We sell radio-control parts online, and steering servos are our most returned item, mostly for stripped gears or water inside. We want our own standard-size, high-torque digital servo for model cars and small robot joints.

1. Volume and price: 10,000 a year, at no more than US$40 each ex works, packed.
2. Output: 6.9 N·m (70 kg·cm) for a one-second stall, 2.0 N·m held without a time limit, and 600°/s unloaded at 7.4 V. The supply is 6 to 7.4 V.
3. Control: 180° of travel from pulses of 500 to 2,500 µs, with less than 1° of free play at the arm.
4. Chassis: the body passes a 40.5 × 20.5 mm cut-out and hangs from four M4 screws on 48 × 10 mm. The shaft is on the centre line, 14 mm inward from one screw row. There is 32 mm of depth below the mounting plate, and 20 mm above it to the shaft's tip. The lead leaves below the plate at the shaft's end, with 10 mm of room for it to come out and turn.
5. Arms: existing ones with a 25-tooth, 5.9 mm spline and an M3 screw. The link pulls at 25 mm radius.
6. Receiver: a three-way plug at 2.54 mm pitch for 0.64 mm square pins, good for 3 A continuous. It must reach 200 mm.
7. Mass: 100 g at most.
8. Surroundings: mud, rain and dips in water, IP67. In 40 °C air the case stays below 85 °C while holding 2.0 N·m.
9. Delivery: it goes by parcel in a thin carton, survives a 1 m drop, and arrives with its lead bundled.
10. Returns: our bench must be able to renew the gears with hand tools and no soldering.
11. Maker: a small precision machine shop that cuts fine gears. Its gear cutters are modules 0.3, 0.4 and 0.5 only, and it can pay for two small moulds at most.

The designer's answer:

**A ratio with nowhere to move**

The body is 20 mm wide. With walls of about 1.5 mm the largest motor is 17 mm across. A brushed motor is cheaper, but its brushes would wear inside a sealed case, and gears are the only thing the buyer's bench wants to renew. I take a bought brushless motor, 17 × 13 mm, with its magnets in an outer bell: 4,240 rpm per volt and 0.25 Ω. It makes 9.55/4,240 = 2.25 mN·m per ampere, so a limit of 15 A gives 33.75 mN·m.

I allow 0.68 for the losses of the gear train. The stall then needs a ratio of at least 6.9/(0.03375 × 0.68) = 301. The speed allows at most 4,240 × 7.4/100 = 314, which would leave nothing for friction. I settle on 307, which gives 0.03375 × 307 × 0.68 = 7.0 N·m and leaves 2% over on speed.

Three stages would need 6.7:1 each. The last wheel can be only 16.7 mm across. At module 0.5 it has 32 teeth, so its pinion would have fewer than five. At module 0.3 the count works, but the teeth would yield. So there are four stages, in modules the shop cuts: 8:44 and 11:50 at module 0.3, 9:38 at 0.4, and 11:32 at 0.5.

At stall the last mesh carries 6.9 N·m/8.07 mm = 855 N. Over a 5.4 mm face that is 855/(5.4 × 0.5) = 317 MPa, or about 1,100 MPa at the root with a form factor of 3.5. Aluminium gears would fail at half of that. All gears are 420 stainless steel at 53 HRC, which yields at about 1,450 MPa. Flank pressure is the weaker point. I estimate 3,000 MPa in the last two meshes at stall, above what the steel bears for good, so repeated stalls will mark the teeth and add play. Wider faces or a harder steel are needed, and fatigue and knocks on the arm still have to be worked out.

**Four axes in one narrow box**

The shaft's place is given. The motor stands beside the shaft's lower end, 18.8 mm away, with the gears above it on a deck. The first and third gears share a 2 mm hardened pin at mid-body. The second gear's axis lies only 1.35 mm from the motor's, so a pin through the deck would hit the motor shaft. I therefore make the second pinion solid, with its own journals. One bush sits on a small bridge over the motor pinion, the other in a post that hangs from the top case. The second wheel has a hollow hub that drops over the bridge.

At stall the third gear pushes the pin sideways with 855 N and 332 N in the same direction. Held only in the deck and the top case, the pin takes about 375 N at its lower end, 5.4 mm from the gear: 375 × 5.4/0.785 mm³ = 2,600 MPa, past yield. A bronze plate, 1.5 mm thick in a close pocket, supports it directly below the third gear. The bending left in the pin has yet to be calculated.

Each wheel before the last is hobbed and has a toothed hole. Its pinion's teeth, ground down to a stub, press into that hole, so teeth carry the torque and the press only centres.

The output shaft runs in two ball bearings with its gear between them, 18.55 mm apart. The mesh's 950 N puts 700 N on the upper one. The arm's 275 N, in its worst direction, brings that to 1,080 N against a static rating of 710 N. The next bearing with an 8 mm bore is 19 mm outside and would leave 0.5 mm of wall. I have drawn the 16 mm one, which a stall takes past its static rating.

The price decides how the shaft is made. Turned from bar it would lose most of its metal, and a 20 mm hob needs 2.2 mm to run out of the spline, where the seal's land leaves 0.9 mm. Metal injection moulding forms the spline and the blank, and takes one of the two moulds. Gear teeth, thread, journals and land are cut or ground afterwards.

**The case: water out, heat out**

Die-cast cases would need three more tools, and every seat would still have to be machined. I mill three pieces from 6061-T6 and anodise them black. Each gearbox half has all its gear seats and its pilot cut in one set-up, which holds the seats within 0.02 mm. Four M2 × 30 screws from below clamp the stack, with 4.2 mm of thread engaged.

Each joint has an oval lip with a 0.6 mm nitrile ring in a 0.45 mm rebate, a 25% squeeze. The screws stand outside the rings and need no seals. A 1 mm ring runs on the 6 mm shaft land in a groove with 0.85 mm of radial room. A silicone boot closes the lead's notch and uses the second mould.

One board lies in the bottom. Its power switches face the cover and pass heat through a 3 mm silicone pad in a 2.9 mm gap. A potentiometer would wear, so a 4 mm magnet under the shaft turns over an angle chip on the board. Three 22 AWG leads and seven thin sensor wires join motor and board. The receiver lead, about 0.3 m of three 22 AWG wires, is folded and tied for packing.

There is no end stop. It would have to take the full stall and the rotor's momentum, so the controller limits travel.

**Building it, and opening it again**

The lower bearing, one bush and the pin are pressed into the middle case. The motor, with its pinion bonded on, comes in from below and is screwed from above. Shim, first gear, second gear, plate, third gear and output shaft then drop in from above. The magnet's carrier is 4.8 mm across, so it passes through the 5 mm bearing bore with the shaft. The top case closes the gearbox. The board follows from below with lead and sensor wires already soldered. The phase wires are soldered last, then the cover goes on.

For a gear change, four screws come out with a 1.5 mm key and the top case lifts off. The board stays on its own two screws. A new output shaft may leave the arm up to half a spline tooth, 7.2°, off centre, to be trimmed at the transmitter.

**Against the brief**

- Price: not costed. Milled cases without casting tools, the moulded shaft and catalogue bearings serve it. Quotes are needed before release.
- Stall, 6.9 N·m: to be tested. Motor and gears give 7.0 N·m, also on 6 V, since 15 A × 0.25 Ω takes only 3.75 V, and the roots stay below yield, but the 0.1 N·m to spare hangs on the 0.68 I allowed for losses. The motor's listed 33 mN·m gives only 6.89 N·m, so the current limit may have to rise a little. The upper bearing reaches 1.5 times its static rating, a safety factor of 710/1,080 = 0.66. Handbooks accept 0.5 for a bearing that turns slowly and need not run quietly, but ask for more under knocks, so a stronger bearing or a bronze bush has to be found for this seat. The races may still dent, so the play has to be measured again after repeated stalls.
- Holding 2.0 N·m: to be tested. It takes 2.0/307/0.00225 = 2.9 A in a winding good for 3 A, if its maker confirms that in a hot case, and loads the upper bearing with 310 N. It needs power, as there is no brake.
- Speed: to be tested with friction. Without it the servo makes 4,240 × 7.4/307 = 102 rpm, or 613°/s. A first wheel of 45 teeth, for a ratio of 314, would narrowly miss with 599°/s, so it has 44.
- Travel and pulses: set in the controller, to be tested.
- Free play: about 0.8° estimated when new, against 1°; to be tested.
- Chassis: sizes met, fitting to be tested. The body is 40 × 20 mm, 28.3 mm deep below the plate (32 allowed) and 17.5 mm high above it (20 allowed), and the tab holes are 4.5 mm. The boot stands out 4.9 mm, which leaves 5 mm for the lead to turn. The servo has to go in tilted, lead end first, and the soft boot must give a little at the cut-out.
- Arms: 25 teeth on 5.9 mm and M3 thread met; the moulded spline's fit to be tested.
- Receiver: plug shape met, reach met with about 0.3 m for 200 mm, current missed. A stall draws 67 W, which is 9 A at 7.4 V and 11.2 A at 6 V. Moving 2.0 N·m may draw 4 A. The controller ends a stall after one second. It also keeps the supply current to 3 A r.m.s., which slows long moves under load and at 6 V allows one full stall in (11.2/3)² = 14 s. The servo needs a supply lead of its own, unless the buyer can show that the receiver bears these peaks.
- Mass: about 97 g of 100, to be weighed: 91 g of pieces, 5 g of wire and 1 g of parts on the board.
- IP67: to be tested.
- Case temperature: I estimate a 37 K rise, so 77 °C, but with cold copper. Warm, it resists 26% more, which makes 47 K and 87 °C: missed. The case needs more surface, or the motor less resistance, and then a test.
- Parcel drop: to be tested. The lead is tied.
- Gear renewal: missed for one gear. The output gear and the three gears behind it change with one key and no soldering. The motor pinion is bonded to the motor, whose wires are soldered to the board. For this one the bench would need a spare middle case, with motor, pinion, board and lead already fitted, which is a dear way to renew a pinion. The motor's wires need a plug at the board instead.
- Maker's limits: met for modules and moulds, with three and two. The last two pairs need 25° cutters, though; the shop must confirm it has them, as 20° is usual.

design.py (build123d, millimetres) builds the pieces and their assembly, and ends with product, the parts list, where each made piece names the folder of its shop programs. Its other words: bodies: what moves as one, the first standing still; joins: how the copies of a body hold; joints: a tree, each at 0 in the pose drawn; couples: gears, screws, belts and cables; cables: drawn only; order: each copy with the way it comes from, and how far; show: about six seconds of the product at work; part_of: the larger machine; in_place: wound, tied or threaded where it sits; yearly: how many are made in a year; spec: the ratings, loads, sizes and flows of such a product; drives: what moves each axis; tolerances: datums, sizes and fits that matter, by piece. Part 1 of 2:

FILE: design.py
"""Standard-size brushless servo, 70 kg cm, 307:1, 180 degrees.

The servo's own frame: x along the case (the lead leaves at -x), z up the output shaft from the base.
"""

import math
from collections import namedtuple

from build123d import *


# ---- Case, outside. Standard servo size: 40 x 20 body, four mounting holes on 48 x 10
CASE_L, CASE_W, CASE_R = 40, 20, 1
LOWER_SEAM, UPPER_SEAM, SHOULDER = 3.3, 28.3, 39.2
SLOPE_RUN, SLOPE_DROP = 5.7, 3.9
EDGE = 0.25
TAB_SPAN, TAB_T, TAB_R = 54, 2.4, 1.5
TAB_HOLES, TAB_HOLE_D, TAB_SLOT = (48, 10), 4.5, 2.5
TAB_EDGE_FROM = 21.4
OUTPUT_X = -10
STEP_H = 0.6
STEPS = [(8.8, 12.3), (7.6, 11.6), (6.1, None), (5.4, None)]  # radius about the output, x of a panel's square end
BOSS_TOP = SHOULDER + len(STEPS) * STEP_H
SCREW_PATTERN, SCREW_D, SCREW_L = (35, 15), 2, 30
SCREW_HOLE_D, COUNTERBORE_D, COUNTERBORE_DEPTH = 2.2, 4.1, 2.5
TAP_DEPTH, TAP_DRILL_DEPTH = 5.2, 6.2

# ---- Case joints: a lip enters an oval room, and a ring lies round the lip in a rebate
ROOM_R, LIP_R, LIP_INNER_R = 8.55, 8.52, 7.75
REBATE_R, REBATE_DEPTH, CORD = 9.3, 0.45, 0.6
LIP_H, PILOT_H, PILOT_FROM, LEAD_IN = 0.7, 1.5, -3, 0.3

# ---- Gear train: (44/8) (50/11) (38/9) (32/11) = 307
# At stall the roots of the last three meshes see 900 to 1100 MPa, the first pinion's rim included; at 53 HRC they yield at 1450
Gear = namedtuple("Gear", "module teeth shift addendum pressure backlash")  # the backlash comes off each tooth
FAST, STRONG = (20, 0.025), (25, 0.015)
MOTOR_PINION, WHEEL_1 = Gear(0.3, 8, 0.6, 0.8, *FAST), Gear(0.3, 44, -0.1, 1, *FAST)  # their shifts open this pair from 7.8 to 7.95 between axes
PINION_1, WHEEL_2 = Gear(0.3, 11, 0.75, 0.8, *FAST), Gear(0.3, 50, -0.22, 1, *FAST)
PINION_2, WHEEL_3 = Gear(0.4, 9, 0.42, 0.9, *STRONG), Gear(0.4, 38, -0.66, 1, *STRONG)
PINION_3, OUTPUT_GEAR = Gear(0.5, 11, 0.5, 0.9, *STRONG), Gear(0.5, 32, -0.3, 1, *STRONG)
HOB_CORNER = 0.25
CENTRE_X = OUTPUT_X + 10.85
SECOND_X = CENTRE_X + 9.3
MOTOR_X = CENTRE_X + 7.95
FACE_1, FACE_2, FACE_3, FACE_4 = 1, 1.6, 3.1, 5.4
STUB_1, STUB_2, STUB_3, STUB_CHAMFER = 3.7, 3.9, 5.6, 0.2  # each pinion is cut down to this where it passes through its wheel
STUB_PROUD = 0.1  # the third pinion's stub stands out of its wheel and is the gear's thrust face
PINION_1_L, PINION_2_L, PINION_3_L, MOTOR_PINION_L = 3.4, 4.9, 8.9, 2.4
HUB_D, HUB_H, HUB_FILLET, HOLLOW_D, HOLLOW_H = 7.6, 3.3, 0.4, 6, 2  # the second wheel's hub, which sits over the bridge
STUB_PRESS, BUSH_PRESS, END_PLAY, BREAK = 0.02, 0.02, 0.1, 0.1  # END_PLAY lies at each end of a gear
PIN_D, PIN_HOLE_D, GEAR_BORE, CENTRE_PIN_L = 2, 2.02, 2.03, 20
JOURNAL_D, JOURNAL_L = 1.99, 1.8  # the second pinion is solid and turns in two bushes
BUSH_D, BUSH_L, BUSH_BORE, BUSH_FLANGE_D, BUSH_FLANGE_T, BUSH_SEAT_DEPTH = 3, 1.6, 2.03, 4, 0.3, 1.7
SHIM_D, SHIM_T = 4, 0.2
PLATE_W, PLATE_L, PLATE_T, PLATE_R, PLATE_PLAY = 10, 16, 1.5, 2.5, 0.06  # steadies the centre pin between its two gears

# ---- Heights in the gearbox
WELL_FLOOR, WELL_R = 20.4, 7.05  # one well for the first wheel, one above the lower bearing
DECK, DECK_R = 22, 7.9  # the room of the second wheel
GEAR_1_Z = WELL_FLOOR + SHIM_T + END_PLAY  # its wheel still clears the second when it rises with the plate and the third gear
PLATE_Z = GEAR_1_Z + PINION_1_L + END_PLAY
GEAR_3_Z = PLATE_Z + PLATE_T + END_PLAY
WHEEL_3_Z = GEAR_3_Z + STUB_PROUD
SHELF, SHELF_R = 25.6, 8  # the room of the third wheel
CEILING = GEAR_3_Z + PINION_3_L + END_PLAY + BUSH_FLANGE_T
BRIDGE_R, BRIDGE_TOP = 2.7, 23.9  # carries the second gear above the motor pinion
PINION_2_Z = BRIDGE_TOP + BUSH_FLANGE_T + END_PLAY
WHEEL_2_Z = PINION_2_Z - HOLLOW_H
HANGER_R, HANGER_FACE = 3, PINION_2_Z + PINION_2_L + END_PLAY + BUSH_FLANGE_T  # comes down from the ceiling to the second gear
OUTPUT_GEAR_Z, MOTOR_PINION_Z, CENTRE_PIN_Z, PIN_SEAT_ROOF = 29.3, 19.6, 18.4, 38.8

# ---- Output shaft. Servo spline 25T, 5.9 across, with 90 degree vees, for an M3 arm screw
SPLINE_TEETH, SPLINE_D, SPLINE_ROOT_D, VEE_FLOOR, SHAFT_TIP, SPLINE_CHAMFER = 25, 5.9, 5.4, 0.1, 45.8, 0.3
SPLINE_FROM, RUN_OUT = 42.4, 0.8  # the vees rise out of the shaft below their full depth
LAND_D, LAND_TO, SHAFT_CORD = 6, 41.5, 1  # the shaft ring runs on it
ARM_SCREW_D, ARM_THREAD_DEPTH, ARM_DRILL_D, ARM_DRILL_DEPTH = 3, 5, 2.5, 6
Bearing = namedtuple("Bearing", "bore outside width inner_ring relief")
UPPER_BEARING = Bearing(8, 16, 4, 10.3, 13.5)  # 618/8, static rating 710 N; at stall 700 N from the mesh, at most 1080 N with the arm's pull
LOWER_BEARING = Bearing(5, 13, 4, 7.6, 11)  # 619/5, static rating 430 N; at most 360 N
LOWER_BEARING_Z, UPPER_BEARING_Z, LOWER_SEAT_D = WELL_FLOOR - LOWER_BEARING.width, 34.95, LOWER_BEARING.outside - 0.01
SEAT_ROOF, RELIEF_DEPTH = UPPER_BEARING_Z + UPPER_BEARING.width + END_PLAY, 0.15
STEM_D, COLLAR_D, RECESS_D, RECESS_DEPTH = 5.8, 9.6, 11.2, 2.2
CORE_DEPTH, TAPER = 11.5, 0.05  # the shaft is cored from both ends; a moulded wall leans by TAPER
GLAND_D, GLAND_Z, GLAND_W, SHAFT_HOLE_D = 7.7, 39.75, 1.3, 6.2  # a closed groove for the shaft ring
SOCKET_D, SOCKET_DEPTH = 3, 4  # takes the magnet carrier

# ---- Motor, encoder and board
MOTOR_D, MOTOR_L, MOTOR_FACE, MOTOR_BORE_D, MOTOR_SHAFT_D = 17, 13, 19.3, 17.04, 1.2
MOTOR_FLAT, BOND_GAP = 0.15, 0.02
MOTOR_BOSS_D, MOTOR_BOSS_H, BOSS_ROOM_D = 12.4, 1.4, 12.6  # its mounting face is raised, which leaves the deck thick under the centre pin
CHAMBER_ROOF = MOTOR_FACE - MOTOR_BOSS_H + BREAK
SMALL_SCREW_D, SMALL_SCREW_HOLE_D, SMALL_TAP_DRILL_D = 1.6, 1.8, 1.25  # M1.6, for the motor and the board
MOTOR_SCREW_L, MOTOR_SCREW_Y, MOTOR_THREAD_DEPTH, MOTOR_COUNTERBORE_D, MOTOR_SCREW_SEAT = 3, 4.5, 2.6, 3.3, MOTOR_FACE + 1
PINION_ROOM_D, PINION_ROOM_ROOF = 3.7, 22.3
POST_X, POST_Y, POST_W = -11.2, 5.9, 3.6  # the board is screwed to a post on each side of the angle chip
BOARD_SCREWS, BOARD_SCREW_L, POST_TAP_DEPTH, POST_DRILL_DEPTH = [(POST_X, POST_Y), (POST_X, -POST_Y)], 4, 3.6, 4.4
BAY_ROOF, BAY_CORNER_R = 15.4, 2.1  # the bay above the board is three pockets, each from x, to x, width
LEAD_BAY, WAIST, WIRE_BAY = (-17.4, POST_X - POST_W / 2, 10.6), (-17.4, -1.2, 2 * POST_Y - POST_W), (POST_X + POST_W / 2, -1.2, 16)
WIRE_WAY_W, WIRE_WAY_ROOF = 11, 12
BOARD_Z, BOARD_T, BOARD_R, BOARD_END = 4.2, 1, 8.4, -15.6
LEDGE = BOARD_Z + BOARD_T
LEAD_PADS, LEAD_HOLE_D = [(-14, y) for y in (2.4, 0, -2.4)], 1.3  # ground, supply, signal
PHASE_PADS, PHASE_HOLE_D = [(-2.6, y) for y in (-4.4, 0, 4.4)], 1
HALL_PADS = [(-3.6 - k, -7.3) for k in range(5)]  # ground, supply, three sensors
HEAT_PADS = [(-2.4 - k, 6.9) for k in range(2)]  # the winding's thermistor
PHASE_WIRE_D, PHASE_Z = 1.2, 8.8  # 22 AWG
SENSOR_WIRE_D, SENSOR_PITCH, SENSOR_Y, SENSOR_Z, SENSOR_BEND = 0.5, 0.55, 2, 10.2, 1.5
MAGNET_D, MAGNET_T, MAGNET_Z = 4, 2, 7
CARRIER_D, CARRIER_SPIGOT_L, GLUE_GAP = 4.8, 3.5, 0.05
COVER_FLOOR = 1.3
PAD_L, PAD_W, PAD_T, PAD_R = 13, 13, 3, 1

# ---- Lead, boot and plug. JR servo plug: three ways at 2.54 for 0.64 square pins
WIRE_D, CORE_D, LEAD_Z = 1.6, 0.7, 5.3
BOOT_FLANGE, BOOT_FLANGE_T, BOOT_EDGE_R, BOOT_L, BOOT_MOUTH_DEPTH = (7.2, 3.8, 0.7), 0.9, 0.25, 4.9, 0.6
BOOT_SLEEVE = [(BOOT_FLANGE_T, 6.5, 3.1, 0.6), (2.9, 6.4, 3, 0.8), (BOOT_L, 5.8, 2.6, 1)]  # from the wall, width, height, corner: it bulges a little
NOTCH_W, NOTCH_ROOF, BOOT_SQUEEZE, BOOT_HOLE_D, BOOT_PITCH = 6, 6.7, 0.15, 1.4, 1.8
BOOT_COLLAR_W, BOOT_COLLAR_TOP, BOOT_INNER_END = 9.6, NOTCH_ROOF + 1.2, -15.8
PLUG_L, PLUG_W, PLUG_T, PLUG_PITCH, PLUG_KEY = 13.8, 7.9, 2.6, 2.54, 0.5
PLUG_GRIP_L, PLUG_GRIP_W, PLUG_GRIP_T = 5.4, 8.4, 3.1
PLUG_MOUTH, PLUG_FUNNEL = 1, 0.25
CONTACT_W, CONTACT_L, CONTACT_FROM = 1.8, 10.5, 2.3
TIE_R, TIE_W, TIE_TURNS = 5.6, 1.7, 2.1

ON_BASE = (Align.CENTER, Align.CENTER, Align.MIN)
UNDER = (Align.CENTER, Align.CENTER, Align.MAX)


def level(z):
    return Plane.XY.offset(z)


def oval(radius, mode=Mode.ADD):
    """The outline of the rooms, lips and rebates: its ends are round about the output and its mirror image."""
    return SlotCenterToCenter(-2 * OUTPUT_X, 2 * radius, mode=mode)


def round_ended(radius, end):
    """Round about the output at one end, square at x = end at the other."""
    with BuildSketch() as outline:
        with Locations((OUTPUT_X, 0)):
            Circle(radius)
            Rectangle(end - OUTPUT_X, 2 * radius, align=(Align.MIN, Align.CENTER))
    return outline.sketch


def bay_pocket(start, end, width):
    with BuildSketch() as outline:
        with Locations(((start + end) / 2, 0)):
            RectangleRounded(end - start, width, BAY_CORNER_R)
    return outline.sketch


def half_section(*points):
    """Half the section of a round piece, from (radius, height) corners."""
    with BuildSketch(Plane.XZ) as section:
        with BuildLine():
            Polyline(*points, close=True)
        make_face()
    return section.sketch


def rim(part, z):
    """The edges of a part that lie at one height."""
    return part.edges().filter_by(lambda e: abs(e.bounding_box().min.Z - z) + abs(e.bounding_box().max.Z - z) < 1e-4)


def ring_edge(part, x, diameter, z):
    """The round edge of a bore or boss about (x, 0) at one height."""
    return rim(part, z).filter_by(GeomType.CIRCLE).filter_by(lambda e: abs(e.radius - diameter / 2) + abs(e.arc_center.X - x) + abs(e.arc_center.Y) < 1e-4)


def tip_radius(gear):
    return gear.module * (gear.teeth / 2 + gear.shift + gear.addendum)


def root_radius(gear):
    return gear.module * (gear.teeth / 2 + gear.shift - 1.25)


def flank(gear, outer):
    """(radius, half the tooth's angle) from the root circle out to a radius: the fillet that the hob's corner leaves, then the involute."""
    pitch, corner, pressure = gear.module * gear.teeth / 2, HOB_CORNER * gear.module, math.radians(gear.pressure)
    half = gear.module * (math.pi / 4 + gear.shift * math.tan(pressure)) - gear.backlash / 2
    deep = pitch - root_radius(gear) - corner
    aside = half + deep * math.tan(pressure) + corner / math.cos(pressure)
    points = []
    for lean in map(math.radians, (0, 20, 40, 58)):
        across, up = deep * math.tan(lean) + corner * math.sin(lean), pitch - deep - corner * math.cos(lean)
        points.append((math.hypot(across, up), (aside + deep * math.tan(lean)) / pitch - math.atan2(across, up)))
    base = pitch * math.cos(pressure)
    start = max(base, points[-1][0])
    for radius in (start + (outer - start) * k / 4 for k in (1, 2, 3, 4)):
        roll = math.acos(base / radius)
        points.append((radius, half / pitch + math.tan(pressure) - pressure - math.tan(roll) + roll))
    return points


def toothed(gear, outer):
    """A spur gear's outline out to a radius, with a tooth on +x."""
    side, pitch = flank(gear, outer), 2 * math.pi / gear.teeth
    at = lambda radius, angle: (radius * math.cos(angle), radius * math.sin(angle))
    rising, falling = [at(r, -half) for r, half in side], [at(r, half) for r, half in reversed(side)]
    root, root_half = side[0]
    with BuildLine() as tooth:
        Spline(*rising)
        ThreePointArc(rising[-1], (outer, 0), falling[0])
        Spline(*falling)
        ThreePointArc(falling[-1], at(root, pitch / 2), at(root, pitch - root_half))
    with BuildSketch() as outline:
        make_face([place * edge for place in PolarLocations(0, gear.teeth) for edge in tooth.edges()])
    return outline.sketch


def tooth_gaps(gear):
    """What the hob takes out of a blank."""
    with BuildSketch() as gaps:
        Circle(tip_radius(gear) + 1)
        add(toothed(gear, tip_radius(gear) + gear.module / 20), mode=Mode.SUBTRACT)
    return gaps.sketch


def in_mesh(gear, turn, mate, toward):
    """The turn of a mate that lies in the direction toward from a gear, so that their teeth interlock."""
    return toward + 180 + (180 + (toward - turn) * gear.teeth) / mate.teeth


# ---------------------------------------------------------------- case
def make_top_case():
    slope_x = CASE_L / 2 - SLOPE_RUN
    with BuildPart() as tabs:
        with BuildSketch(level(UPPER_SEAM)):
            RectangleRounded(TAB_SPAN, CASE_W, TAB_R)
            with GridLocations(*TAB_HOLES, 2, 2):
                Circle(TAB_HOLE_D / 2, mode=Mode.SUBTRACT)
            with GridLocations(TAB_SPAN, TAB_HOLES[1], 2, 2):
                Rectangle(TAB_SPAN - TAB_HOLES[0], TAB_SLOT, mode=Mode.SUBTRACT)
        extrude(amount=TAB_T)
        chamfer(rim(tabs, UPPER_SEAM + TAB_T), EDGE)
        with Locations((0, 0, UPPER_SEAM)):
            Box(2 * TAB_EDGE_FROM, CASE_W, TAB_T, align=ON_BASE)
    with BuildPart() as case:
        with BuildSketch(level(UPPER_SEAM)):
            RectangleRounded(CASE_L, CASE_W, CASE_R)
        extrude(amount=SHOULDER - UPPER_SEAM)
        with BuildSketch(Plane.XZ):
            Polygon((slope_x, SHOULDER), (CASE_L / 2, SHOULDER - SLOPE_DROP), (CASE_L / 2, SHOULDER), align=None)
        extrude(amount=CASE_W, both=True, mode=Mode.SUBTRACT)
        crown = case.edges().filter_by(lambda e: e.bounding_box().min.Z > UPPER_SEAM + 1)
        chamfer(crown.filter_by(lambda e: (e.center() - Vector(slope_x, 0, SHOULDER)).length > 1), EDGE)
        add(tabs.part)
        # two panels and the two steps of the shaft boss
        for k, (radius, end) in enumerate(STEPS):
            with BuildSketch(level(SHOULDER + k * STEP_H)):
                if end:
                    add(round_ended(radius, end))
                else:
                    with Locations((OUTPUT_X, 0)):
                        Circle(radius)
            extrude(amount=STEP_H)
            chamfer(case.edges().group_by(Axis.Z)[-1], EDGE)
        # gear room round the hanger, and the rebate of the case ring
        for radius, roof in ((ROOM_R, CEILING), (REBATE_R, UPPER_SEAM + REBATE_DEPTH)):
            with BuildSketch(level(UPPER_SEAM)):
                oval(radius)
            extrude(amount=roof - UPPER_SEAM, mode=Mode.SUBTRACT)
        with Locations((SECOND_X, 0, CEILING)):
            Cylinder(HANGER_R, CEILING - HANGER_FACE, align=UNDER)
        # bearing seat, relief over the inner ring, hole of the shaft and groove of its ring
        with Locations((OUTPUT_X, 0, CEILING)):
            for diameter, roof in ((UPPER_BEARING.outside, SEAT_ROOF), (UPPER_BEARING.relief, SEAT_ROOF + RELIEF_DEPTH), (SHAFT_HOLE_D, BOSS_TOP)):
                Cylinder(diameter / 2, roof - CEILING, align=ON_BASE, mode=Mode.SUBTRACT)
        chamfer(ring_edge(case, OUTPUT_X, UPPER_BEARING.outside, CEILING), LEAD_IN)
        with Locations((OUTPUT_X, 0, GLAND_Z)):
            Cylinder(GLAND_D / 2, GLAND_W, align=ON_BASE, mode=Mode.SUBTRACT)
        # seats of two bushes
        for x, face, depth in ((CENTRE_X, CEILING, PIN_SEAT_ROOF - CEILING), (SECOND_X, HANGER_FACE, BUSH_SEAT_DEPTH)):
            with Locations((x, 0, face)):
                Cylinder(BUSH_D / 2, depth, align=ON_BASE, mode=Mode.SUBTRACT)
            chamfer(ring_edge(case, x, BUSH_D, face), BREAK)
        # four M2 threads
        with Locations(level(UPPER_SEAM)), GridLocations(*SCREW_PATTERN, 2, 2):
            Cylinder(SCREW_D / 2, TAP_DEPTH, align=ON_BASE, mode=Mode.SUBTRACT)
            Cylinder(0.8 * SCREW_D / 2, TAP_DRILL_DEPTH, align=ON_BASE, mode=Mode.SUBTRACT)
    return case.part


def make_middle_case():
    pilot_top = UPPER_SEAM + PILOT_H
    with BuildPart() as case:
        with BuildSketch(level(LOWER_SEAM)):
            RectangleRounded(CASE_L, CASE_W, CASE_R)
        extrude(amount=UPPER_SEAM - LOWER_SEAM)
        # the lip pilots the top case; under the output gear it is only as high as the ring needs
        with BuildSketch(level(UPPER_SEAM)):
            oval(LIP_R)
        extrude(amount=PILOT_H)
        chamfer(rim(case, pilot_top), LEAD_IN)
        with Locations((PILOT_FROM, 0, UPPER_SEAM + LIP_H)):
            Box(CASE_L, CASE_W, PILOT_H, align=(Align.MAX, Align.CENTER, Align.MIN), mode=Mode.SUBTRACT)
        # rooms of the second and third wheels, the bridge, the two wells, and the pocket of the pin plate
        for x, radius, floor in ((SECOND_X, DECK_R, DECK), (CENTRE_X, SHELF_R, SHELF)):
            with Locations((x, 0, floor)):
                Cylinder(radius, pilot_top - floor, align=ON_BASE, mode=Mode.SUBTRACT)
        with Locations((SECOND_X, 0, DECK)):
            Cylinder(BRIDGE_R, BRIDGE_TOP - DECK, align=ON_BASE)
        with Locations((CENTRE_X, 0, WELL_FLOOR), (OUTPUT_X, 0, WELL_FLOOR)):
            Cylinder(WELL_R, pilot_top - WELL_FLOOR, align=ON_BASE, mode=Mode.SUBTRACT)
        with BuildSketch(level(PLATE_Z)), Locations((CENTRE_X, 0)):
            RectangleRounded(PLATE_W + PLATE_PLAY, PLATE_L + PLATE_PLAY, PLATE_R + PLATE_PLAY / 2)
        extrude(amount=pilot_top - PLATE_Z, mode=Mode.SUBTRACT)
        # seats of the lower bearing, the centre pin (H7 for an m6 dowel) and the bush
        for x, diameter, face, depth, lead_in in ((OUTPUT_X, LOWER_SEAT_D, WELL_FLOOR, LOWER_BEARING.width, LEAD_IN),
                                                  (CENTRE_X, PIN_D, WELL_FLOOR, WELL_FLOOR - CENTRE_PIN_Z, LEAD_IN),
                                                  (SECOND_X, BUSH_D, BRIDGE_TOP, BUSH_SEAT_DEPTH, BREAK)):
            with Locations((x, 0, face)):
                Cylinder(diameter / 2, depth, align=UNDER, mode=Mode.SUBTRACT)
            chamfer(ring_edge(case, x, diameter, face), lead_in)
        with Locations((OUTPUT_X, 0, WELL_FLOOR)):
            Cylinder(LOWER_BEARING.relief / 2, WELL_FLOOR - BAY_ROOF + BREAK, align=UNDER, mode=Mode.SUBTRACT)
        # from below: rebate, board room, bay, threads of the board's screws, motor chamber and the way to it
        for radius, roof in ((REBATE_R, LOWER_SEAM + REBATE_DEPTH), (ROOM_R, LEDGE)):
            with BuildSketch(level(LOWER_SEAM)):
                oval(radius)
            extrude(amount=roof - LOWER_SEAM, mode=Mode.SUBTRACT)
        with BuildSketch(level(LEDGE)):
            for pocket in (LEAD_BAY, WAIST, WIRE_BAY):
                add(bay_pocket(*pocket))
        extrude(amount=BAY_ROOF - LEDGE, mode=Mode.SUBTRACT)
        with Locations(level(LEDGE)), Locations(*BOARD_SCREWS):
            Cylinder(SMALL_SCREW_D / 2, POST_TAP_DEPTH, align=ON_BASE, mode=Mode.SUBTRACT)
            Cylinder(SMALL_TAP_DRILL_D / 2, POST_DRILL_DEPTH, align=ON_BASE, mode=Mode.SUBTRACT)
        with Locations((MOTOR_X, 0, LEDGE)):
            for diameter, roof in ((MOTOR_BORE_D, CHAMBER_ROOF), (BOSS_ROOM_D, MOTOR_FACE), (PINION_ROOM_D, PINION_ROOM_ROOF)):
                Cylinder(diameter / 2, roof - LEDGE, align=ON_BASE, mode=Mode.SUBTRACT)
        with Locations((0, 0, LEDGE)):
            Box(-OUTPUT_X, WIRE_WAY_W, WIRE_WAY_ROOF - LEDGE, align=ON_BASE, mode=Mode.SUBTRACT)
        # notch of the boot
        with Locations((-CASE_L / 2, 0, LOWER_SEAM)):
            Box(2 * (BOOT_INNER_END + CASE_L / 2), NOTCH_W, NOTCH_ROOF - LOWER_SEAM, align=ON_BASE, mode=Mode.SUBTRACT)
        with Locations(level(DECK)), Locations((MOTOR_X, MOTOR_SCREW_Y), (MOTOR_X, -MOTOR_SCREW_Y)):
            CounterBoreHole(SMALL_SCREW_HOLE_D / 2, MOTOR_COUNTERBORE_D / 2, DECK - MOTOR_SCREW_SEAT, DECK - MOTOR_FACE)
        with Locations(level(UPPER_SEAM)), GridLocations(*SCREW_PATTERN, 2, 2):
            Hole(SCREW_HOLE_D / 2)
    return case.part


def make_bottom_cover():
    with BuildPart() as cover:
        with BuildSketch():
            RectangleRounded(CASE_L, CASE_W, CASE_R)
        extrude(amount=LOWER_SEAM)
        chamfer(rim(cover, 0), EDGE)
        # lip and tray
        with BuildSketch(level(LOWER_SEAM)):
            oval(LIP_R)
        extrude(amount=LIP_H)
        chamfer(rim(cover, LOWER_SEAM + LIP_H), BREAK)
        with BuildSketch(level(COVER_FLOOR)):
            oval(LIP_INNER_R)
        extrude(amount=LOWER_SEAM + LIP_H - COVER_FLOOR, mode=Mode.SUBTRACT)
        with GridLocations(*SCREW_PATTERN, 2, 2):
            Cylinder(SCREW_HOLE_D / 2, LOWER_SEAM, align=ON_BASE, mode=Mode.SUBTRACT)
            Cylinder(COUNTERBORE_D / 2, COUNTERBORE_DEPTH, align=ON_BASE, mode=Mode.SUBTRACT)
    return cover.part


# ---------------------------------------------------------------- gears
def spline_vee():
    """One groove of the spline, on +x, with its run-out."""
    depth = (SPLINE_D - SPLINE_ROOT_D) / 2
    height = depth + TAPER
    with BuildPart() as vee:
        with BuildSketch(level(SPLINE_FROM)) as section:
            with Locations((SPLINE_ROOT_D / 2 + height / 2, 0)):
                Trapezoid(VEE_FLOOR + 2 * height, height, 45, rotation=90)
        extrude(section.sketch, SHAFT_TIP - SPLINE_FROM)
        extrude(section.sketch, math.hypot(height, RUN_OUT), dir=Vector(height, 0, -RUN_OUT).normalized())
    return vee.part


def output_shaft_body(stock=0):
    """The shaft before it has thread and gear teeth; stock is what the journals, their shoulders and the land keep for grinding."""
    foot, journal, land = (diameter / 2 for diameter in (LOWER_BEARING.bore, UPPER_BEARING.bore, LAND_D))
    stem, collar, recess, spline, socket, bore = (diameter / 2 for diameter in (STEM_D, COLLAR_D, RECESS_D, SPLINE_D, SOCKET_D, ARM_DRILL_D))
    end, lower, upper, step = LOWER_BEARING_Z, WELL_FLOOR - stock, UPPER_BEARING_Z + stock, UPPER_BEARING_Z + UPPER_BEARING.width
    web, top, tip, mouth = OUTPUT_GEAR_Z + RECESS_DEPTH, OUTPUT_GEAR_Z + FACE_4, tip_radius(OUTPUT_GEAR), ARM_SCREW_D / 2 + LEAD_IN
    lower_core = [(0, end + CORE_DEPTH), (socket - TAPER, end + CORE_DEPTH), (socket, end + SOCKET_DEPTH), (socket, end + LEAD_IN), (socket + LEAD_IN, end)]
    below = [(foot - LEAD_IN, end), (foot + stock / 2, end + LEAD_IN + stock / 2), (foot + stock, lower), (stem, lower), (stem + TAPER, web), (recess, web), (recess + TAPER, OUTPUT_GEAR_Z)]
    gear = [(tip, OUTPUT_GEAR_Z), (tip, top - BREAK), (tip - BREAK, top), (collar, top), (collar, upper)]
    above = [(journal + stock, upper), (journal + stock / 2, step - LEAD_IN - stock / 2), (journal - LEAD_IN, step), (land + stock, step),
             (land + stock / 2, LAND_TO - land + spline - stock / 2), (spline, LAND_TO), (spline, SHAFT_TIP - SPLINE_CHAMFER), (spline - SPLINE_CHAMFER, SHAFT_TIP)]
    upper_core = [(mouth, SHAFT_TIP), (bore, SHAFT_TIP - mouth + bore), (bore, SHAFT_TIP - ARM_DRILL_DEPTH), (bore - TAPER, SHAFT_TIP - CORE_DEPTH), (0, SHAFT_TIP - CORE_DEPTH)]
    with BuildPart() as shaft:
        revolve(half_section(*lower_core, *below, *gear, *above, *upper_core), Axis.Z)
        fillet(rim(shaft, web) + ring_edge(shaft, 0, LAND_D + 2 * stock, step), 2 * BREAK)
        with PolarLocations(0, SPLINE_TEETH):
            add(spline_vee(), mode=Mode.SUBTRACT)
    return shaft.part


def make_output_shaft():
    with BuildPart() as shaft:
        add(output_shaft_body())
        with Locations((0, 0, SHAFT_TIP)):
            Cylinder(ARM_SCREW_D / 2, ARM_THREAD_DEPTH, align=UNDER, mode=Mode.SUBTRACT)
        extrude(level(OUTPUT_GEAR_Z) * tooth_gaps(OUTPUT_GEAR), FACE_4, mode=Mode.SUBTRACT)
    return shaft.part


def pinion_outline(gear, length, stub_d, stub_l):
    """(radius, height) corners of a pinion's blank, from its stub at z = 0 to its free end."""
    tip, stub = tip_radius(gear), stub_d / 2
    return [(stub - STUB_CHAMFER, 0), (stub, STUB_CHAMFER), (stub, stub_l), (tip, stub_l), (tip, length - BREAK), (tip - BREAK, length)]


def bored_pinion(gear, length, stub_d, stub_l):
    with BuildPart() as part:
        revolve(half_section((GEAR_BORE / 2, 0), *pinion_outline(gear, length, stub_d, stub_l), (GEAR_BORE / 2, length)), Axis.Z)
        extrude(tooth_gaps(gear), length, mode=Mode.SUBTRACT)
    return part.part


def wheel(gear, face, mate, stub_d):
    """A wheel with a toothed hole: the press on its pinion's stub centres it, and the stub's teeth drive it."""
    with BuildPart() as part:
        with BuildSketch():
            add(toothed(gear, tip_radius(gear)))
            add(toothed(mate, (stub_d - STUB_PRESS) / 2), mode=Mode.SUBTRACT)
        extrude(amount=face)
    return part.part


def make_first_gear_wheel():
    return wheel(WHEEL_1, FACE_1, PINION_1, STUB_1)


def make_first_gear_pinion():
    return bored_pinion(PINION_1, PINION_1_L, STUB_1, FACE_1)


def make_second_gear_wheel():
    with BuildPart() as part:
        extrude(toothed(WHEEL_2, tip_radius(WHEEL_2)), FACE_2)
        Cylinder(HUB_D / 2, HUB_H, align=ON_BASE)
        chamfer(rim(part, HUB_H), LEAD_IN)
        fillet(ring_edge(part, 0, HUB_D, FACE_2), HUB_FILLET)
        Cylinder(HOLLOW_D / 2, HOLLOW_H, align=ON_BASE, mode=Mode.SUBTRACT)
        extrude(toothed(PINION_2, (STUB_2 - STUB_PRESS) / 2), HUB_H, mode=Mode.SUBTRACT)
    return part.part


def make_second_gear_pinion():
    with BuildPart() as part:
        revolve(half_section((0, 0), *pinion_outline(PINION_2, PINION_2_L, STUB_2, HUB_H - HOLLOW_H), (0, PINION_2_L)), Axis.Z)
        extrude(tooth_gaps(PINION_2), PINION_2_L, mode=Mode.SUBTRACT)
        with Locations((0, 0, -JOURNAL_L)):
            Cylinder(JOURNAL_D / 2, PINION_2_L + 2 * JOURNAL_L, align=ON_BASE)
        chamfer(rim(part, -JOURNAL_L) + rim(part, PINION_2_L + JOURNAL_L), STUB_CHAMFER)
    return part.part


def make_third_gear_wheel():
    return wheel(WHEEL_3, FACE_3, PINION_3, STUB_3)


def make_third_gear_pinion():
    return bored_pinion(PINION_3, PINION_3_L, STUB_3, STUB_PROUD + FACE_3)


def flatted(diameter):
    """The section of the motor's D shaft, and of the hole that takes it."""
    with BuildSketch() as section:
        Circle(diameter / 2)
        split(bisect_by=Plane.YZ.offset(diameter / 2 - MOTOR_FLAT), keep=Keep.BOTTOM)
    return section.sketch


def make_motor_pinion():
    """Driven by the flat; retaining compound holds it along the shaft."""
    with BuildPart() as part:
        Cylinder(tip_radius(MOTOR_PINION), MOTOR_PINION_L, align=ON_BASE)
        chamfer(rim(part, MOTOR_PINION_L), BREAK)
        extrude(flatted(MOTOR_SHAFT_D + BOND_GAP), MOTOR_PINION_L, mode=Mode.SUBTRACT)
        extrude(tooth_gaps(MOTOR_PINION), MOTOR_PINION_L, mode=Mode.SUBTRACT)
    return part.part


def make_pin_bush():
    """Its flange is the gears' thrust face; z = 0 is where the flange seats. The press closes its bore by 0.01."""
    body = (BUSH_D + BUSH_PRESS) / 2
    with BuildPart() as bush:
        Cylinder(BUSH_FLANGE_D / 2, BUSH_FLANGE_T, align=ON_BASE)
        Cylinder(body, BUSH_L - LEAD_IN, align=UNDER)
        with Locations((0, 0, -BUSH_L)):
            Cone(body - BREAK, body, LEAD_IN, align=ON_BASE)
        Hole(BUSH_BORE / 2)
        chamfer(ring_edge(bush, 0, BUSH_BORE, BUSH_FLANGE_T), BREAK)
    return bush.part


def make_pin_plate():
    """Carries the centre pin just below the third gear, and is the thrust face between the pin's two gears."""
    with BuildPart() as plate:
        with BuildSketch():
            RectangleRounded(PLATE_W, PLATE_L, PLATE_R)
            Circle(PIN_HOLE_D / 2, mode=Mode.SUBTRACT)
        extrude(amount=PLATE_T)
    return plate.part


def make_magnet_carrier():
    """Brings the magnet down from the steel shaft to the board; z = 0 is the mouth of its cup."""
    length = LOWER_BEARING_Z - MAGNET_Z
    with BuildPart() as carrier:
        Cylinder(CARRIER_D / 2, length, align=ON_BASE)
        Cylinder((SOCKET_D - GLUE_GAP) / 2, length + CARRIER_SPIGOT_L, align=ON_BASE)
        chamfer(rim(carrier, length + CARRIER_SPIGOT_L), LEAD_IN)
        chamfer(rim(carrier, 0), BREAK)
        Cylinder((MAGNET_D + GLUE_GAP) / 2, MAGNET_T, align=ON_BASE, mode=Mode.SUBTRACT)
    return carrier.part


# ---------------------------------------------------------------- board, pad, boot
def make_control_board():
    with BuildPart() as board:
        with BuildSketch():
            oval(BOARD_R)
            split(bisect_by=Plane.YZ.offset(BOARD_END))
            with Locations(*LEAD_PADS):
                Circle(LEAD_HOLE_D / 2, mode=Mode.SUBTRACT)
            with Locations(*PHASE_PADS):
                Circle(PHASE_HOLE_D / 2, mode=Mode.SUBTRACT)
            with Locations(*BOARD_SCREWS):
                Circle(SMALL_SCREW_HOLE_D / 2, mode=Mode.SUBTRACT)
        extrude(amount=BOARD_T)
    return board.part


def make_thermal_pad():
    with BuildPart() as pad:
        with BuildSketch():
            RectangleRounded(PAD_L, PAD_W, PAD_R)
        extrude(amount=PAD_T)
    return pad.part


def boot_passage(beyond=0):
    """The lead comes in by one mouth; behind it each wire has a tight round hole of its own, which seals and grips it"""
    with BuildPart() as passage:
        with BuildSketch(Plane.YZ.offset(BOOT_MOUTH_DEPTH - BOOT_L)):
            SlotCenterToCenter(2 * BOOT_PITCH, WIRE_D)
        extrude(amount=-BOOT_MOUTH_DEPTH - beyond)
        with BuildSketch(Plane.YZ), GridLocations(BOOT_PITCH, 0, 3, 1):
            Circle(BOOT_HOLE_D / 2)
        extrude(amount=BOOT_L, both=True)
    return passage.part


def make_cable_boot():
    """x = 0 is the case's end wall, z = 0 the middle of the lead."""
    across = lambda x: Plane.YZ.offset(x)
    output, inner_end, underside = (OUTPUT_X + CASE_L / 2, 0), BOOT_INNER_END + CASE_L / 2, LOWER_SEAM - BOOT_SQUEEZE
    with BuildPart() as boot:
        # the neck in the notch, and the collar that stands behind the wall at both sides and above
        with BuildSketch(level(underside - LEAD_Z)):
            Rectangle(inner_end, NOTCH_W + 2 * BOOT_SQUEEZE, align=(Align.MIN, Align.CENTER))
        extrude(amount=NOTCH_ROOF + BOOT_SQUEEZE - underside)
        with BuildSketch(level(underside - LEAD_Z)):
            with Locations((CASE_L / 2, 0)):
                add(bay_pocket(*LEAD_BAY))
            Rectangle(inner_end, BOOT_COLLAR_W, align=(Align.MIN, Align.CENTER), mode=Mode.INTERSECT)
        extrude(amount=BOOT_COLLAR_TOP - underside)
        # its underside carries on the case's rebate and clears the cover's lip
        with Locations((*output, underside - LEAD_Z)):
            Cylinder(REBATE_R, REBATE_DEPTH + BOOT_SQUEEZE, align=ON_BASE, mode=Mode.SUBTRACT)
            Cylinder(ROOM_R, LIP_H + BOOT_SQUEEZE, align=ON_BASE, mode=Mode.SUBTRACT)
        with BuildSketch(across(0)):
            RectangleRounded(*BOOT_FLANGE)
        extrude(amount=-BOOT_FLANGE_T)
        fillet(boot.edges().group_by(Axis.X)[0], BOOT_EDGE_R)
        for x, *size in BOOT_SLEEVE:
            with BuildSketch(across(-x)):
                RectangleRounded(*size)
        loft()
        add(boot_passage(), mode=Mode.SUBTRACT)
    return boot.part


# ---------------------------------------------------------------- bought parts
def cap_screw(d, length, head_d, key):
    with BuildPart() as screw:
        Cylinder(head_d / 2, d, align=ON_BASE)
        fillet(rim(screw, d), d / 6)
        Cylinder(d / 2, length, align=UNDER)
        chamfer(rim(screw, -length), 0.12 * d)
        with BuildSketch(level(d)):
            RegularPolygon(key / 2, 6, major_radius=False)
        extrude(amount=-0.55 * d, mode=Mode.SUBTRACT)
        with Locations((0, 0, d)):
            Cone(0.45 * key, 0.6 * key, 0.15 * key, align=UNDER, mode=Mode.SUBTRACT)
    return screw.part


def make_case_screw():
    return cap_screw(SCREW_D, SCREW_L, 3.8, 1.5)


def make_motor_screw():
    return cap_screw(SMALL_SCREW_D, MOTOR_SCREW_L, 3, 1.5)


def make_board_screw():
    return cap_screw(SMALL_SCREW_D, BOARD_SCREW_L, 3, 1.5)


def make_centre_pin():
    with BuildPart() as pin:
        Cylinder(PIN_D / 2, CENTRE_PIN_L, align=ON_BASE)
        chamfer(pin.edges().filter_by(GeomType.CIRCLE), PIN_D / 10)
    return pin.part


def make_thrust_shim():
    with BuildPart() as shim:
        Cylinder(SHIM_D / 2, SHIM_T, align=ON_BASE)
        Hole(PIN_D / 2 + 0.05)
    return shim.part


def outer_ring(bearing):  # with its balls and cage
    with BuildPart() as ring:
        Cylinder(bearing.outside / 2, bearing.width, align=ON_BASE)
        chamfer(ring.edges().filter_by(GeomType.CIRCLE), 2 * BREAK)
        Hole(bearing.inner_ring / 2 + 0.05)
    return ring.part


def inner_ring(bearing):
    with BuildPart() as ring:
        Cylinder(bearing.inner_ring / 2, bearing.width, align=ON_BASE)
        Hole(bearing.bore / 2)
        chamfer(ring_edge(ring, 0, bearing.bore, 0) + ring_edge(ring, 0, bearing.bore, bearing.width), 2 * BREAK)
    return ring.part


def make_upper_bearing_outer_ring():
    return outer_ring(UPPER_BEARING)


def make_upper_bearing_inner_ring():
    return inner_ring(UPPER_BEARING)


def make_lower_bearing_outer_ring():
    return outer_ring(LOWER_BEARING)


def make_lower_bearing_inner_ring():
    return inner_ring(LOWER_BEARING)


def make_motor_stator():
    """Can and front shield, and the wound core on the rear shield with its sensors; z = 0 is the mounting face"""
    with BuildPart() as stator:
        with Locations((0, 0, -MOTOR_BOSS_H)):
            Cylinder(MOTOR_D / 2, MOTOR_L - MOTOR_BOSS_H, align=UNDER)
        chamfer(stator.edges().filter_by(GeomType.CIRCLE), LEAD_IN)
        Cylinder(MOTOR_BOSS_D / 2, MOTOR_BOSS_H, align=UNDER)
        with Locations((0, 0, -3)):
            Cylinder(8, 7.5, align=UNDER, mode=Mode.SUBTRACT)
        with Locations((0, 0, -4)):
            Cylinder(6.5, MOTOR_L - 4, align=UNDER)
        Hole(MOTOR_SHAFT_D / 2 + 0.01)
        with Locations((0, MOTOR_SCREW_Y), (0, -MOTOR_SCREW_Y)):
            Hole(SMALL_SCREW_D / 2, MOTOR_THREAD_DEPTH)
    return stator.part


def make_motor_rotor():
    """The bell of magnets on its shaft"""
    seat = MOTOR_PINION_Z - MOTOR_FACE
    with BuildPart() as rotor:
        with Locations((0, 0, -3.2)):
            Cylinder(7.8, 7, align=UNDER)
        with Locations((0, 0, -3.8)):
            Cylinder(6.7, 7, align=UNDER, mode=Mode.SUBTRACT)
        with Locations((0, 0, 0.3 - MOTOR_L)):
            Cylinder(MOTOR_SHAFT_D / 2, MOTOR_L - 0.3 + seat, align=ON_BASE)
        extrude(level(seat) * flatted(MOTOR_SHAFT_D), MOTOR_PINION_L)
        chamfer(rim(rotor, seat + MOTOR_PINION_L), BREAK)
    return rotor.part


def make_encoder_magnet():
    with BuildPart() as magnet:
        Cylinder(MAGNET_D / 2, MAGNET_T, align=ON_BASE)
        chamfer(magnet.edges().filter_by(GeomType.CIRCLE), 0.15)
    return magnet.part


def make_case_seal():
    """A round ring, as it lies stretched round a lip"""
    radius = LIP_R + CORD / 2
    with BuildSketch() as track:
        oval(radius)
    with BuildPart() as seal:
        with BuildSketch(Plane.YZ):
            with Locations((radius, 0)):
                Circle(CORD / 2)
        sweep(path=track.wire())
    return seal.part


def make_shaft_seal():
    with BuildPart() as seal:
        Torus((LAND_D + SHAFT_CORD) / 2, SHAFT_CORD / 2)
    return seal.part


def make_plug_housing():
    """The wires enter at y = 0, the receiver's pins at the far end; the keyed side is up."""
    along = lambda y: Plane.XZ.offset(-y)
    with BuildPart() as plug:
        for width, thickness, length in ((PLUG_W, PLUG_T, PLUG_L), (PLUG_GRIP_W, PLUG_GRIP_T, PLUG_GRIP_L)):
            with BuildSketch(along(0)) as section:
                with Locations((0, -PLUG_T / 2)):
                    Rectangle(width, thickness, align=(Align.CENTER, Align.MIN))
                chamfer(section.vertices().group_by(Axis.Y)[-1], PLUG_KEY)
            extrude(amount=-length)
        for side, length in ((CONTACT_W, CONTACT_FROM + CONTACT_L), (PLUG_MOUTH, PLUG_L)):
            with BuildSketch(along(0)), GridLocations(PLUG_PITCH, 0, 3, 1):
                Rectangle(side, side)
            extrude(amount=-length, mode=Mode.SUBTRACT)
        chamfer([edge for mouth in plug.faces().sort_by(Axis.Y)[-1].inner_wires() for edge in mouth.edges()], PLUG_FUNNEL)
        # windows in which the contacts latch
        with BuildSketch(), Locations((0, 9.3)), GridLocations(PLUG_PITCH, 0, 3, 1):
            Rectangle(1.3, 1.6)
        extrude(amount=-PLUG_T, mode=Mode.SUBTRACT)
    return plug.part


def make_plug_contact():
    """Crimp barrel, spring box and latch"""
    with BuildPart() as contact:
        with BuildSketch(Plane.XZ):
            Circle(CONTACT_W / 2 - 0.2)
            Circle(0.4, mode=Mode.SUBTRACT)
        extrude(amount=-CONTACT_L / 2)
        with BuildSketch(Plane.XZ.offset(-CONTACT_L)):
            Rectangle(CONTACT_W, CONTACT_W)
            Rectangle(0.64, 0.64, mode=Mode.SUBTRACT)
        extrude(amount=CONTACT_L / 2)
        with BuildSketch(Plane.YZ), Locations((8.5 - CONTACT_FROM, -CONTACT_W / 2)):
            Polygon((0, 0), (0, -0.35), (1.4, 0), align=None)
        extrude(amount=0.5, both=True)
    return contact.part


def make_twist_tie():
    """A covered wire, wound about z."""
    with BuildPart() as tie:
        with BuildLine() as winding:
            Helix(TIE_W + 0.1, (TIE_W + 0.1) * TIE_TURNS, TIE_R)
        with BuildSketch(Plane(winding.line @ 0, x_dir=(1, 0, 0), z_dir=winding.line % 0)):
            Rectangle(0.35, TIE_W)
            Circle(0.45)
        sweep(is_frenet=True)
    return tie.part


# ---------------------------------------------------------------- places
LYING = Pos(0, 0, CASE_W / 2) * Rot(-90, 0, 0)
FLIP = Rot(180, 0, 0)
PLUG = Pos(-41.8, 23.6, 13.3) * Rot(0, 0, -11) * Rot(3, 13, 0)
TIE_Y = 17.5
TIE = Pos(-42, TIE_Y - TIE_W * TIE_TURNS / 2, 7.8) * Rot(-90, 0, 0) * Rot(0, 0, 40)

OUTPUT_TURN = 0
GEAR_3_TURN = in_mesh(OUTPUT_GEAR, OUTPUT_TURN, PINION_3, 0)
GEAR_2_TURN = in_mesh(WHEEL_3, GEAR_3_TURN, PINION_2, 0)
GEAR_1_TURN = in_mesh(WHEEL_2, GEAR_2_TURN, PINION_1, 180)
ROTOR_TURN = in_mesh(WHEEL_1, GEAR_1_TURN, MOTOR_PINION, 0)
RATIO_4, RATIO_3 = OUTPUT_GEAR.teeth / PINION_3.teeth, WHEEL_3.teeth / PINION_2.teeth
RATIO_2, RATIO_1 = WHEEL_2.teeth / PINION_1.teeth, WHEEL_1.teeth / MOTOR_PINION.teeth


def on_axis(x, z, turn=0):
    return LYING * Pos(x, 0, z) * Rot(0, 0, turn)


def point(x, y, z, frame=LYING):
    return [round(v, 3) for v in (frame * Pos(x, y, z)).position]


def way(x, y, z, frame=LYING):
    return point(x, y, z, Rot(*frame.orientation))


UP, DOWN = way(0, 0, 1), way(0, 0, -1)


def fold(x, y, z, radius, end, rise, roll=25):
    """A turn of the hank about (x, y, z), at its far (1) or near (-1) end; the wires splay a little there."""
    frame = Pos(x, y, z) * Rot(0, roll, 0)
    stations = [((0, 0, -rise), (0, end, 0)), ((0, end, 0), (0, 0, rise)), ((0, 0, rise), (0, -end, 0))]
    return [(point(*(radius * v for v in place), frame), way(*heading, frame), way(-1.2, 0, 0, frame)) for place, heading in stations]


def waist(x, z, toward):
    """A strand where it passes through the tie."""
    return [((x, TIE_Y, z), (0, toward, 0), (-1, 0, 0.1))]


# The middle wire of the folded lead, strand by strand: place, heading, and the side on which the signal wire lies
HANK = [
    ((-31, 4.6, 9), (-1, 0, -0.3), (0, -1, -0.3)), ((-38.6, 8.6, 5), (-0.7, 1, -0.2), (-0.8, -0.6, 0)),
    *waist(-41.6, 4.2, 1), *fold(-46.8, 28.5, 4.6, 2.6, 1, 1, -10),
    *waist(-44.4, 5.9, -1), *fold(-43.8, 0.2, 4.4, 3, -1, 1),
    *waist(-39.6, 5.7, 1), *fold(-39.8, 31, 4.2, 2.6, 1, 1, 10),
    *waist(-39.6, 7.4, -1), *fold(-39, 1.7, 9.2, 2.7, -1, 1),
    *waist(-40, 9.2, 1), *fold(-44.9, 34.4, 10.2, 2.2, 1, -1, 10),
    *waist(-44.4, 7.7, -1), *fold(-44.5, 3.7, 10.6, 2.7, -1, 1),
    *waist(-42.6, 11.2, 1),
]


def lead_wire(k):
    """Ground (k = -1), supply (0) or signal (1): from the board's edge through the boot and the hank into its contact."""
    outward, y = way(-1, 0, 0), -k * BOOT_PITCH
    route = [(point(x, y, LEAD_Z), outward) for x in (BOARD_END, -CASE_L / 2, -CASE_L / 2 - BOOT_L)]
    route += [([round(p + k * WIRE_D * s, 3) for p, s in zip(place, side)], heading) for place, heading, side in HANK]
    route += [(point(-k * PLUG_PITCH, y, 0, PLUG), way(0, 1, 0, PLUG)) for y in (0, CONTACT_FROM)]
    return {"d": WIRE_D, "finish": "black rubber", "through": [["case", p, list(d)] for p, d in route]}


def inner_wire(d, finish, pad, *stations):
    """Through (place, heading) stations and down to a pad of the board."""
    return {"d": d, "finish": finish, "through": [["case", point(*place), way(*heading)] for place, heading in (*stations, ((*pad, LEDGE), (0, 0, -1)))]}


def lead_core(k):
    """The stripped and tinned end of a lead wire, bent down into its hole in the board."""
    return inner_wire(CORE_D, "tin", LEAD_PADS[k + 1], ((BOARD_END, -k * BOOT_PITCH, LEDGE + CORE_D / 2), (1, 0, 0.3)))


def off_motor(y, z):
    """Where a wire leaves the side of the motor, toward the way in the partition."""
    return (MOTOR_X - math.sqrt((MOTOR_D / 2) ** 2 - y ** 2), y, z), (-1, 0, 0)


def phase_wire(colour, pad):
    """It is drawn through its hole in the board and soldered from below."""
    return inner_wire(PHASE_WIRE_D, f"{colour} plastic", pad, off_motor(pad[1], PHASE_Z))


def sensor_wire(k, colour, pad):
    """Its loop up in the bay lets the board come out of the case."""
    x, y = pad
    side, spring = math.copysign(1, y), SENSOR_Z + SENSOR_BEND
    lane = side * (SENSOR_Y + k * SENSOR_PITCH)
    loop = [((x + SENSOR_BEND, lane, SENSOR_Z), (-1, 0, 0)), ((x, lane, spring), (0, 0, 1)),
            ((x, (lane + y) / 2, spring + abs(y - lane) / 2), (0, side, 0)), ((x, y, spring), (0, 0, -1))]
    return inner_wire(SENSOR_WIRE_D, f"{colour} plastic", pad, off_motor(lane, SENSOR_Z), *loop)

if __name__ == "__main__":
    case_screw, motor_screw, board_screw = make_case_screw(), make_motor_screw(), make_board_screw()
    case_seal, bush, contact = make_case_seal(), make_pin_bush(), make_plug_contact()
    assembly = Compound(children=[
        LYING * make_middle_case(),  # Middle case-1
        LYING * make_top_case(),  # Top case-1
        LYING * make_bottom_cover(),  # Bottom cover-1
        *[LYING * Pos(0, 0, COUNTERBORE_DEPTH) * corner * FLIP * case_screw for corner in GridLocations(*SCREW_PATTERN, 2, 2)],  # Case screw, thread lock
        *[on_axis(0, seam + REBATE_DEPTH / 2) * case_seal for seam in (LOWER_SEAM, UPPER_SEAM)],  # Case seal
        on_axis(OUTPUT_X, 0, OUTPUT_TURN) * make_output_shaft(),  # Output shaft-1
        on_axis(OUTPUT_X, LOWER_BEARING_Z) * make_lower_bearing_outer_ring(),  # Lower bearing outer ring-1
        on_axis(OUTPUT_X, LOWER_BEARING_Z) * make_lower_bearing_inner_ring(),  # Lower bearing inner ring-1
        on_axis(OUTPUT_X, UPPER_BEARING_Z) * make_upper_bearing_outer_ring(),  # Upper bearing outer ring-1
        on_axis(OUTPUT_X, UPPER_BEARING_Z) * make_upper_bearing_inner_ring(),  # Upper bearing inner ring-1
        on_axis(OUTPUT_X, GLAND_Z + GLAND_W / 2) * make_shaft_seal(),  # Shaft seal-1
        on_axis(OUTPUT_X, MAGNET_Z) * make_magnet_carrier(),  # Magnet carrier-1
        on_axis(OUTPUT_X, MAGNET_Z) * make_encoder_magnet(),  # Encoder magnet-1
        on_axis(SECOND_X, BRIDGE_TOP) * bush,  # Pin bush-1
        on_axis(CENTRE_X, CEILING) * FLIP * bush,  # Pin bush-2
        on_axis(SECOND_X, HANGER_FACE) * FLIP * bush,  # Pin bush-3
        on_axis(CENTRE_X, PLATE_Z) * make_pin_plate(),  # Pin plate-1
        on_axis(CENTRE_X, CENTRE_PIN_Z) * make_centre_pin(),  # Centre pin-1
        on_axis(CENTRE_X, WELL_FLOOR) * make_thrust_shim(),  # Thrust shim-1
        on_axis(CENTRE_X, WHEEL_3_Z, GEAR_3_TURN) * make_third_gear_wheel(),  # Third gear wheel-1
        on_axis(CENTRE_X, GEAR_3_Z, GEAR_3_TURN) * make_third_gear_pinion(),  # Third gear pinion-1
        on_axis(SECOND_X, WHEEL_2_Z, GEAR_2_TURN) * make_second_gear_wheel(),  # Second gear wheel-1
        on_axis(SECOND_X, PINION_2_Z, GEAR_2_TURN) * make_second_gear_pinion(),  # Second gear pinion-1
        on_axis(CENTRE_X, GEAR_1_Z, GEAR_1_TURN) * make_first_gear_wheel(),  # First gear wheel-1
        on_axis(CENTRE_X, GEAR_1_Z, GEAR_1_TURN) * make_first_gear_pinion(),  # First gear pinion-1
        on_axis(MOTOR_X, MOTOR_PINION_Z, ROTOR_TURN) * make_motor_pinion(),  # Motor pinion-1
        on_axis(MOTOR_X, MOTOR_FACE) * make_motor_stator(),  # Motor stator-1
        on_axis(MOTOR_X, MOTOR_FACE, ROTOR_TURN) * make_motor_rotor(),  # Motor rotor-1
        *[LYING * Pos(MOTOR_X, y, MOTOR_SCREW_SEAT) * motor_screw for y in (MOTOR_SCREW_Y, -MOTOR_SCREW_Y)],  # Motor screw, thread lock
        on_axis(0, BOARD_Z) * make_control_board(),  # Control board-1
        *[LYING * Pos(x, y, BOARD_Z) * FLIP * board_screw for x, y in BOARD_SCREWS],  # Board screw, thread lock
        on_axis(PHASE_PADS[0][0], COVER_FLOOR) * make_thermal_pad(),  # Thermal pad-1
        on_axis(-CASE_L / 2, LEAD_Z) * make_cable_boot(),  # Cable boot-1
        PLUG * make_plug_housing(),  # Plug housing-1
        *[PLUG * Pos(k * PLUG_PITCH, CONTACT_FROM, 0) * contact for k in (-1, 0, 1)],  # Plug contact
        TIE * make_twist_tie(),  # Twist tie-1
    ])

CASE_ALLOY = {"material": "aluminium 6061-T6", "finish": "black anodised"}
GEAR_STEEL = {"material": "stainless steel 420", "finish": "stainless steel"}
MOTOR = (f"brushless motor {MOTOR_D} x {MOTOR_L} mm, outer rotor in a can, 7.4 V, 3 A continuous, 4240 rpm/V, 0.25 ohm, 33 mN m stall at 15 A, "
         f"with Hall sensors, a thermistor and a {MOTOR_SHAFT_D} mm D shaft")
BEARING_STEEL = {"material": "bearing steel 100Cr6", "finish": "steel"}
UPPER = {"bought": "ball bearing 618/8 open, {} x {} x {}".format(*UPPER_BEARING), **BEARING_STEEL}
LOWER = {"bought": "ball bearing 619/5 open, {} x {} x {}".format(*LOWER_BEARING), **BEARING_STEEL}


def round_fit(x, z, diameter, size, position=0.02):
    return {"at": [x, 0, z], "d": diameter, "size": size, "position": position}


def held_face(x, y, z, place=0.02):
    return {"at": [x, y, z], "place": place}


def pilot_fit(z, radius):
    """Both ends and both sides of an oval lip or room."""
    return [*[round_fit(x, z, 2 * radius, [-0.013, 0.013], 0.025) for x in (OUTPUT_X, -OUTPUT_X)], *[held_face(5, y, z, 0.013) for y in (radius, -radius)]]


def plate_fit(x, z, play):
    """The four corners and both ends of the pin plate or its pocket."""
    corners = [{**round_fit(x, z, 2 * PLATE_R + play, [-0.013, 0.013], 0.025), "at": [x + corner.position.X, corner.position.Y, z]}
               for corner in GridLocations(PLATE_W - 2 * PLATE_R, PLATE_L - 2 * PLATE_R, 2, 2)]
    return corners + [held_face(x, side * (PLATE_L + play) / 2, z, 0.013) for side in (1, -1)]


def fine(*features, **more):
    return {"general": "ISO 2768-fH", "features": list(features), **more}


product = {
    "name": "70 kg brushless digital servo",
    "yearly": 10000,
    "part_of": "radio-controlled car, boat, aircraft or robot",
    "pieces": {
        "Top case": {"folder": "top_case", **CASE_ALLOY},
        "Middle case": {"folder": "middle_case", **CASE_ALLOY},
        "Bottom cover": {"folder": "bottom_cover", **CASE_ALLOY},
        "Output shaft": {"folder": "output_shaft", **GEAR_STEEL},
        "Third gear wheel": {"folder": "third_gear_wheel", **GEAR_STEEL},
        "Third gear pinion": {"folder": "third_gear_pinion", **GEAR_STEEL},
        "Second gear wheel": {"folder": "second_gear_wheel", **GEAR_STEEL},
        "Second gear pinion": {"folder": "second_gear_pinion", **GEAR_STEEL},
        "First gear wheel": {"folder": "first_gear_wheel", **GEAR_STEEL},
        "First gear pinion": {"folder": "first_gear_pinion", **GEAR_STEEL},
        "Motor pinion": {"folder": "motor_pinion", **GEAR_STEEL},
        "Pin bush": {"folder": "pin_bush", "material": "phosphor bronze", "finish": "bronze"},
        "Pin plate": {"folder": "pin_plate", "material": "phosphor bronze", "finish": "bronze"},
        "Magnet carrier": {"folder": "magnet_carrier", "material": "aluminium 6061-T6", "finish": "aluminium"},
        "Control board": {"folder": "control_board", "material": "FR4", "finish": "green plastic"},
        "Thermal pad": {"folder": "thermal_pad", "material": "silicone", "finish": "light blue rubber"},  # a soft, tacky, ceramic-filled grade
        "Cable boot": {"folder": "cable_boot", "material": "silicone", "finish": "black rubber"},
        "Case screw, thread lock": {"bought": f"ISO4762 M{SCREW_D}x{SCREW_L}", "material": "stainless steel 304", "finish": "stainless steel"},
        "Motor screw, thread lock": {"bought": f"ISO4762 M{SMALL_SCREW_D}x{MOTOR_SCREW_L}"},
        "Board screw, thread lock": {"bought": f"ISO4762 M{SMALL_SCREW_D}x{BOARD_SCREW_L}", "material": "stainless steel 304", "finish": "stainless steel"},  # not magnetic
        "Centre pin": {"bought": f"hardened dowel pin {PIN_D} m6 x {CENTRE_PIN_L}", **BEARING_STEEL},
        "Thrust shim": {"bought": f"shim washer {PIN_D} x {SHIM_D} x {SHIM_T}", "material": "spring steel", "finish": "steel"},
        "Upper bearing outer ring": {**UPPER, "grams": 2.2},
        "Upper bearing inner ring": {**UPPER, "grams": 0.9},
        "Lower bearing outer ring": {**LOWER, "grams": 1.3},
        "Lower bearing inner ring": {**LOWER, "grams": 0.6},
        "Motor stator": {"bought": MOTOR, "material": "steel DC01", "finish": "nickel", "grams": 10,
                         "threads": [{"male": False, "d": SMALL_SCREW_D, "pitch": 0.35, "from": [0, y, 0], "to": [0, y, -MOTOR_THREAD_DEPTH]} for y in (MOTOR_SCREW_Y, -MOTOR_SCREW_Y)]},
        "Motor rotor": {"bought": MOTOR, "material": "stainless steel 420", "finish": "steel", "grams": 3.5},
        "Encoder magnet": {"bought": f"diametrically magnetised NdFeB disc magnet {MAGNET_D} x {MAGNET_T}", "finish": "nickel", "grams": 0.19},
        "Case seal": {"bought": f"O-ring NBR 29 x {CORD}", "material": "rubber NBR", "finish": "black rubber"},
        "Shaft seal": {"bought": f"ORING {LAND_D}x{SHAFT_CORD}", "material": "rubber NBR"},
        "Plug housing": {"bought": "JR servo plug, DC power 7.4 V and signal, 3 ways at 2.54 mm", "material": "PA6", "finish": "black plastic", "grams": 0.2},
        "Plug contact": {"bought": "JR servo plug crimp contact, 22 AWG", "material": "brass C260", "finish": "gold", "grams": 0.07},
        "Twist tie": {"bought": "twist tie, covered wire", "material": "PVC", "finish": "black plastic", "grams": 0.2},
    },
    "bodies": {
        "case": ["Middle case-1"],
        "output": ["Output shaft-1", "Lower bearing inner ring-1", "Upper bearing inner ring-1", "Magnet carrier-1", "Encoder magnet-1"],
        "third gear": ["Third gear wheel-1", "Third gear pinion-1"],
        "second gear": ["Second gear wheel-1", "Second gear pinion-1"],
        "first gear": ["First gear wheel-1", "First gear pinion-1"],
        "rotor": ["Motor rotor-1", "Motor pinion-1"],
    },
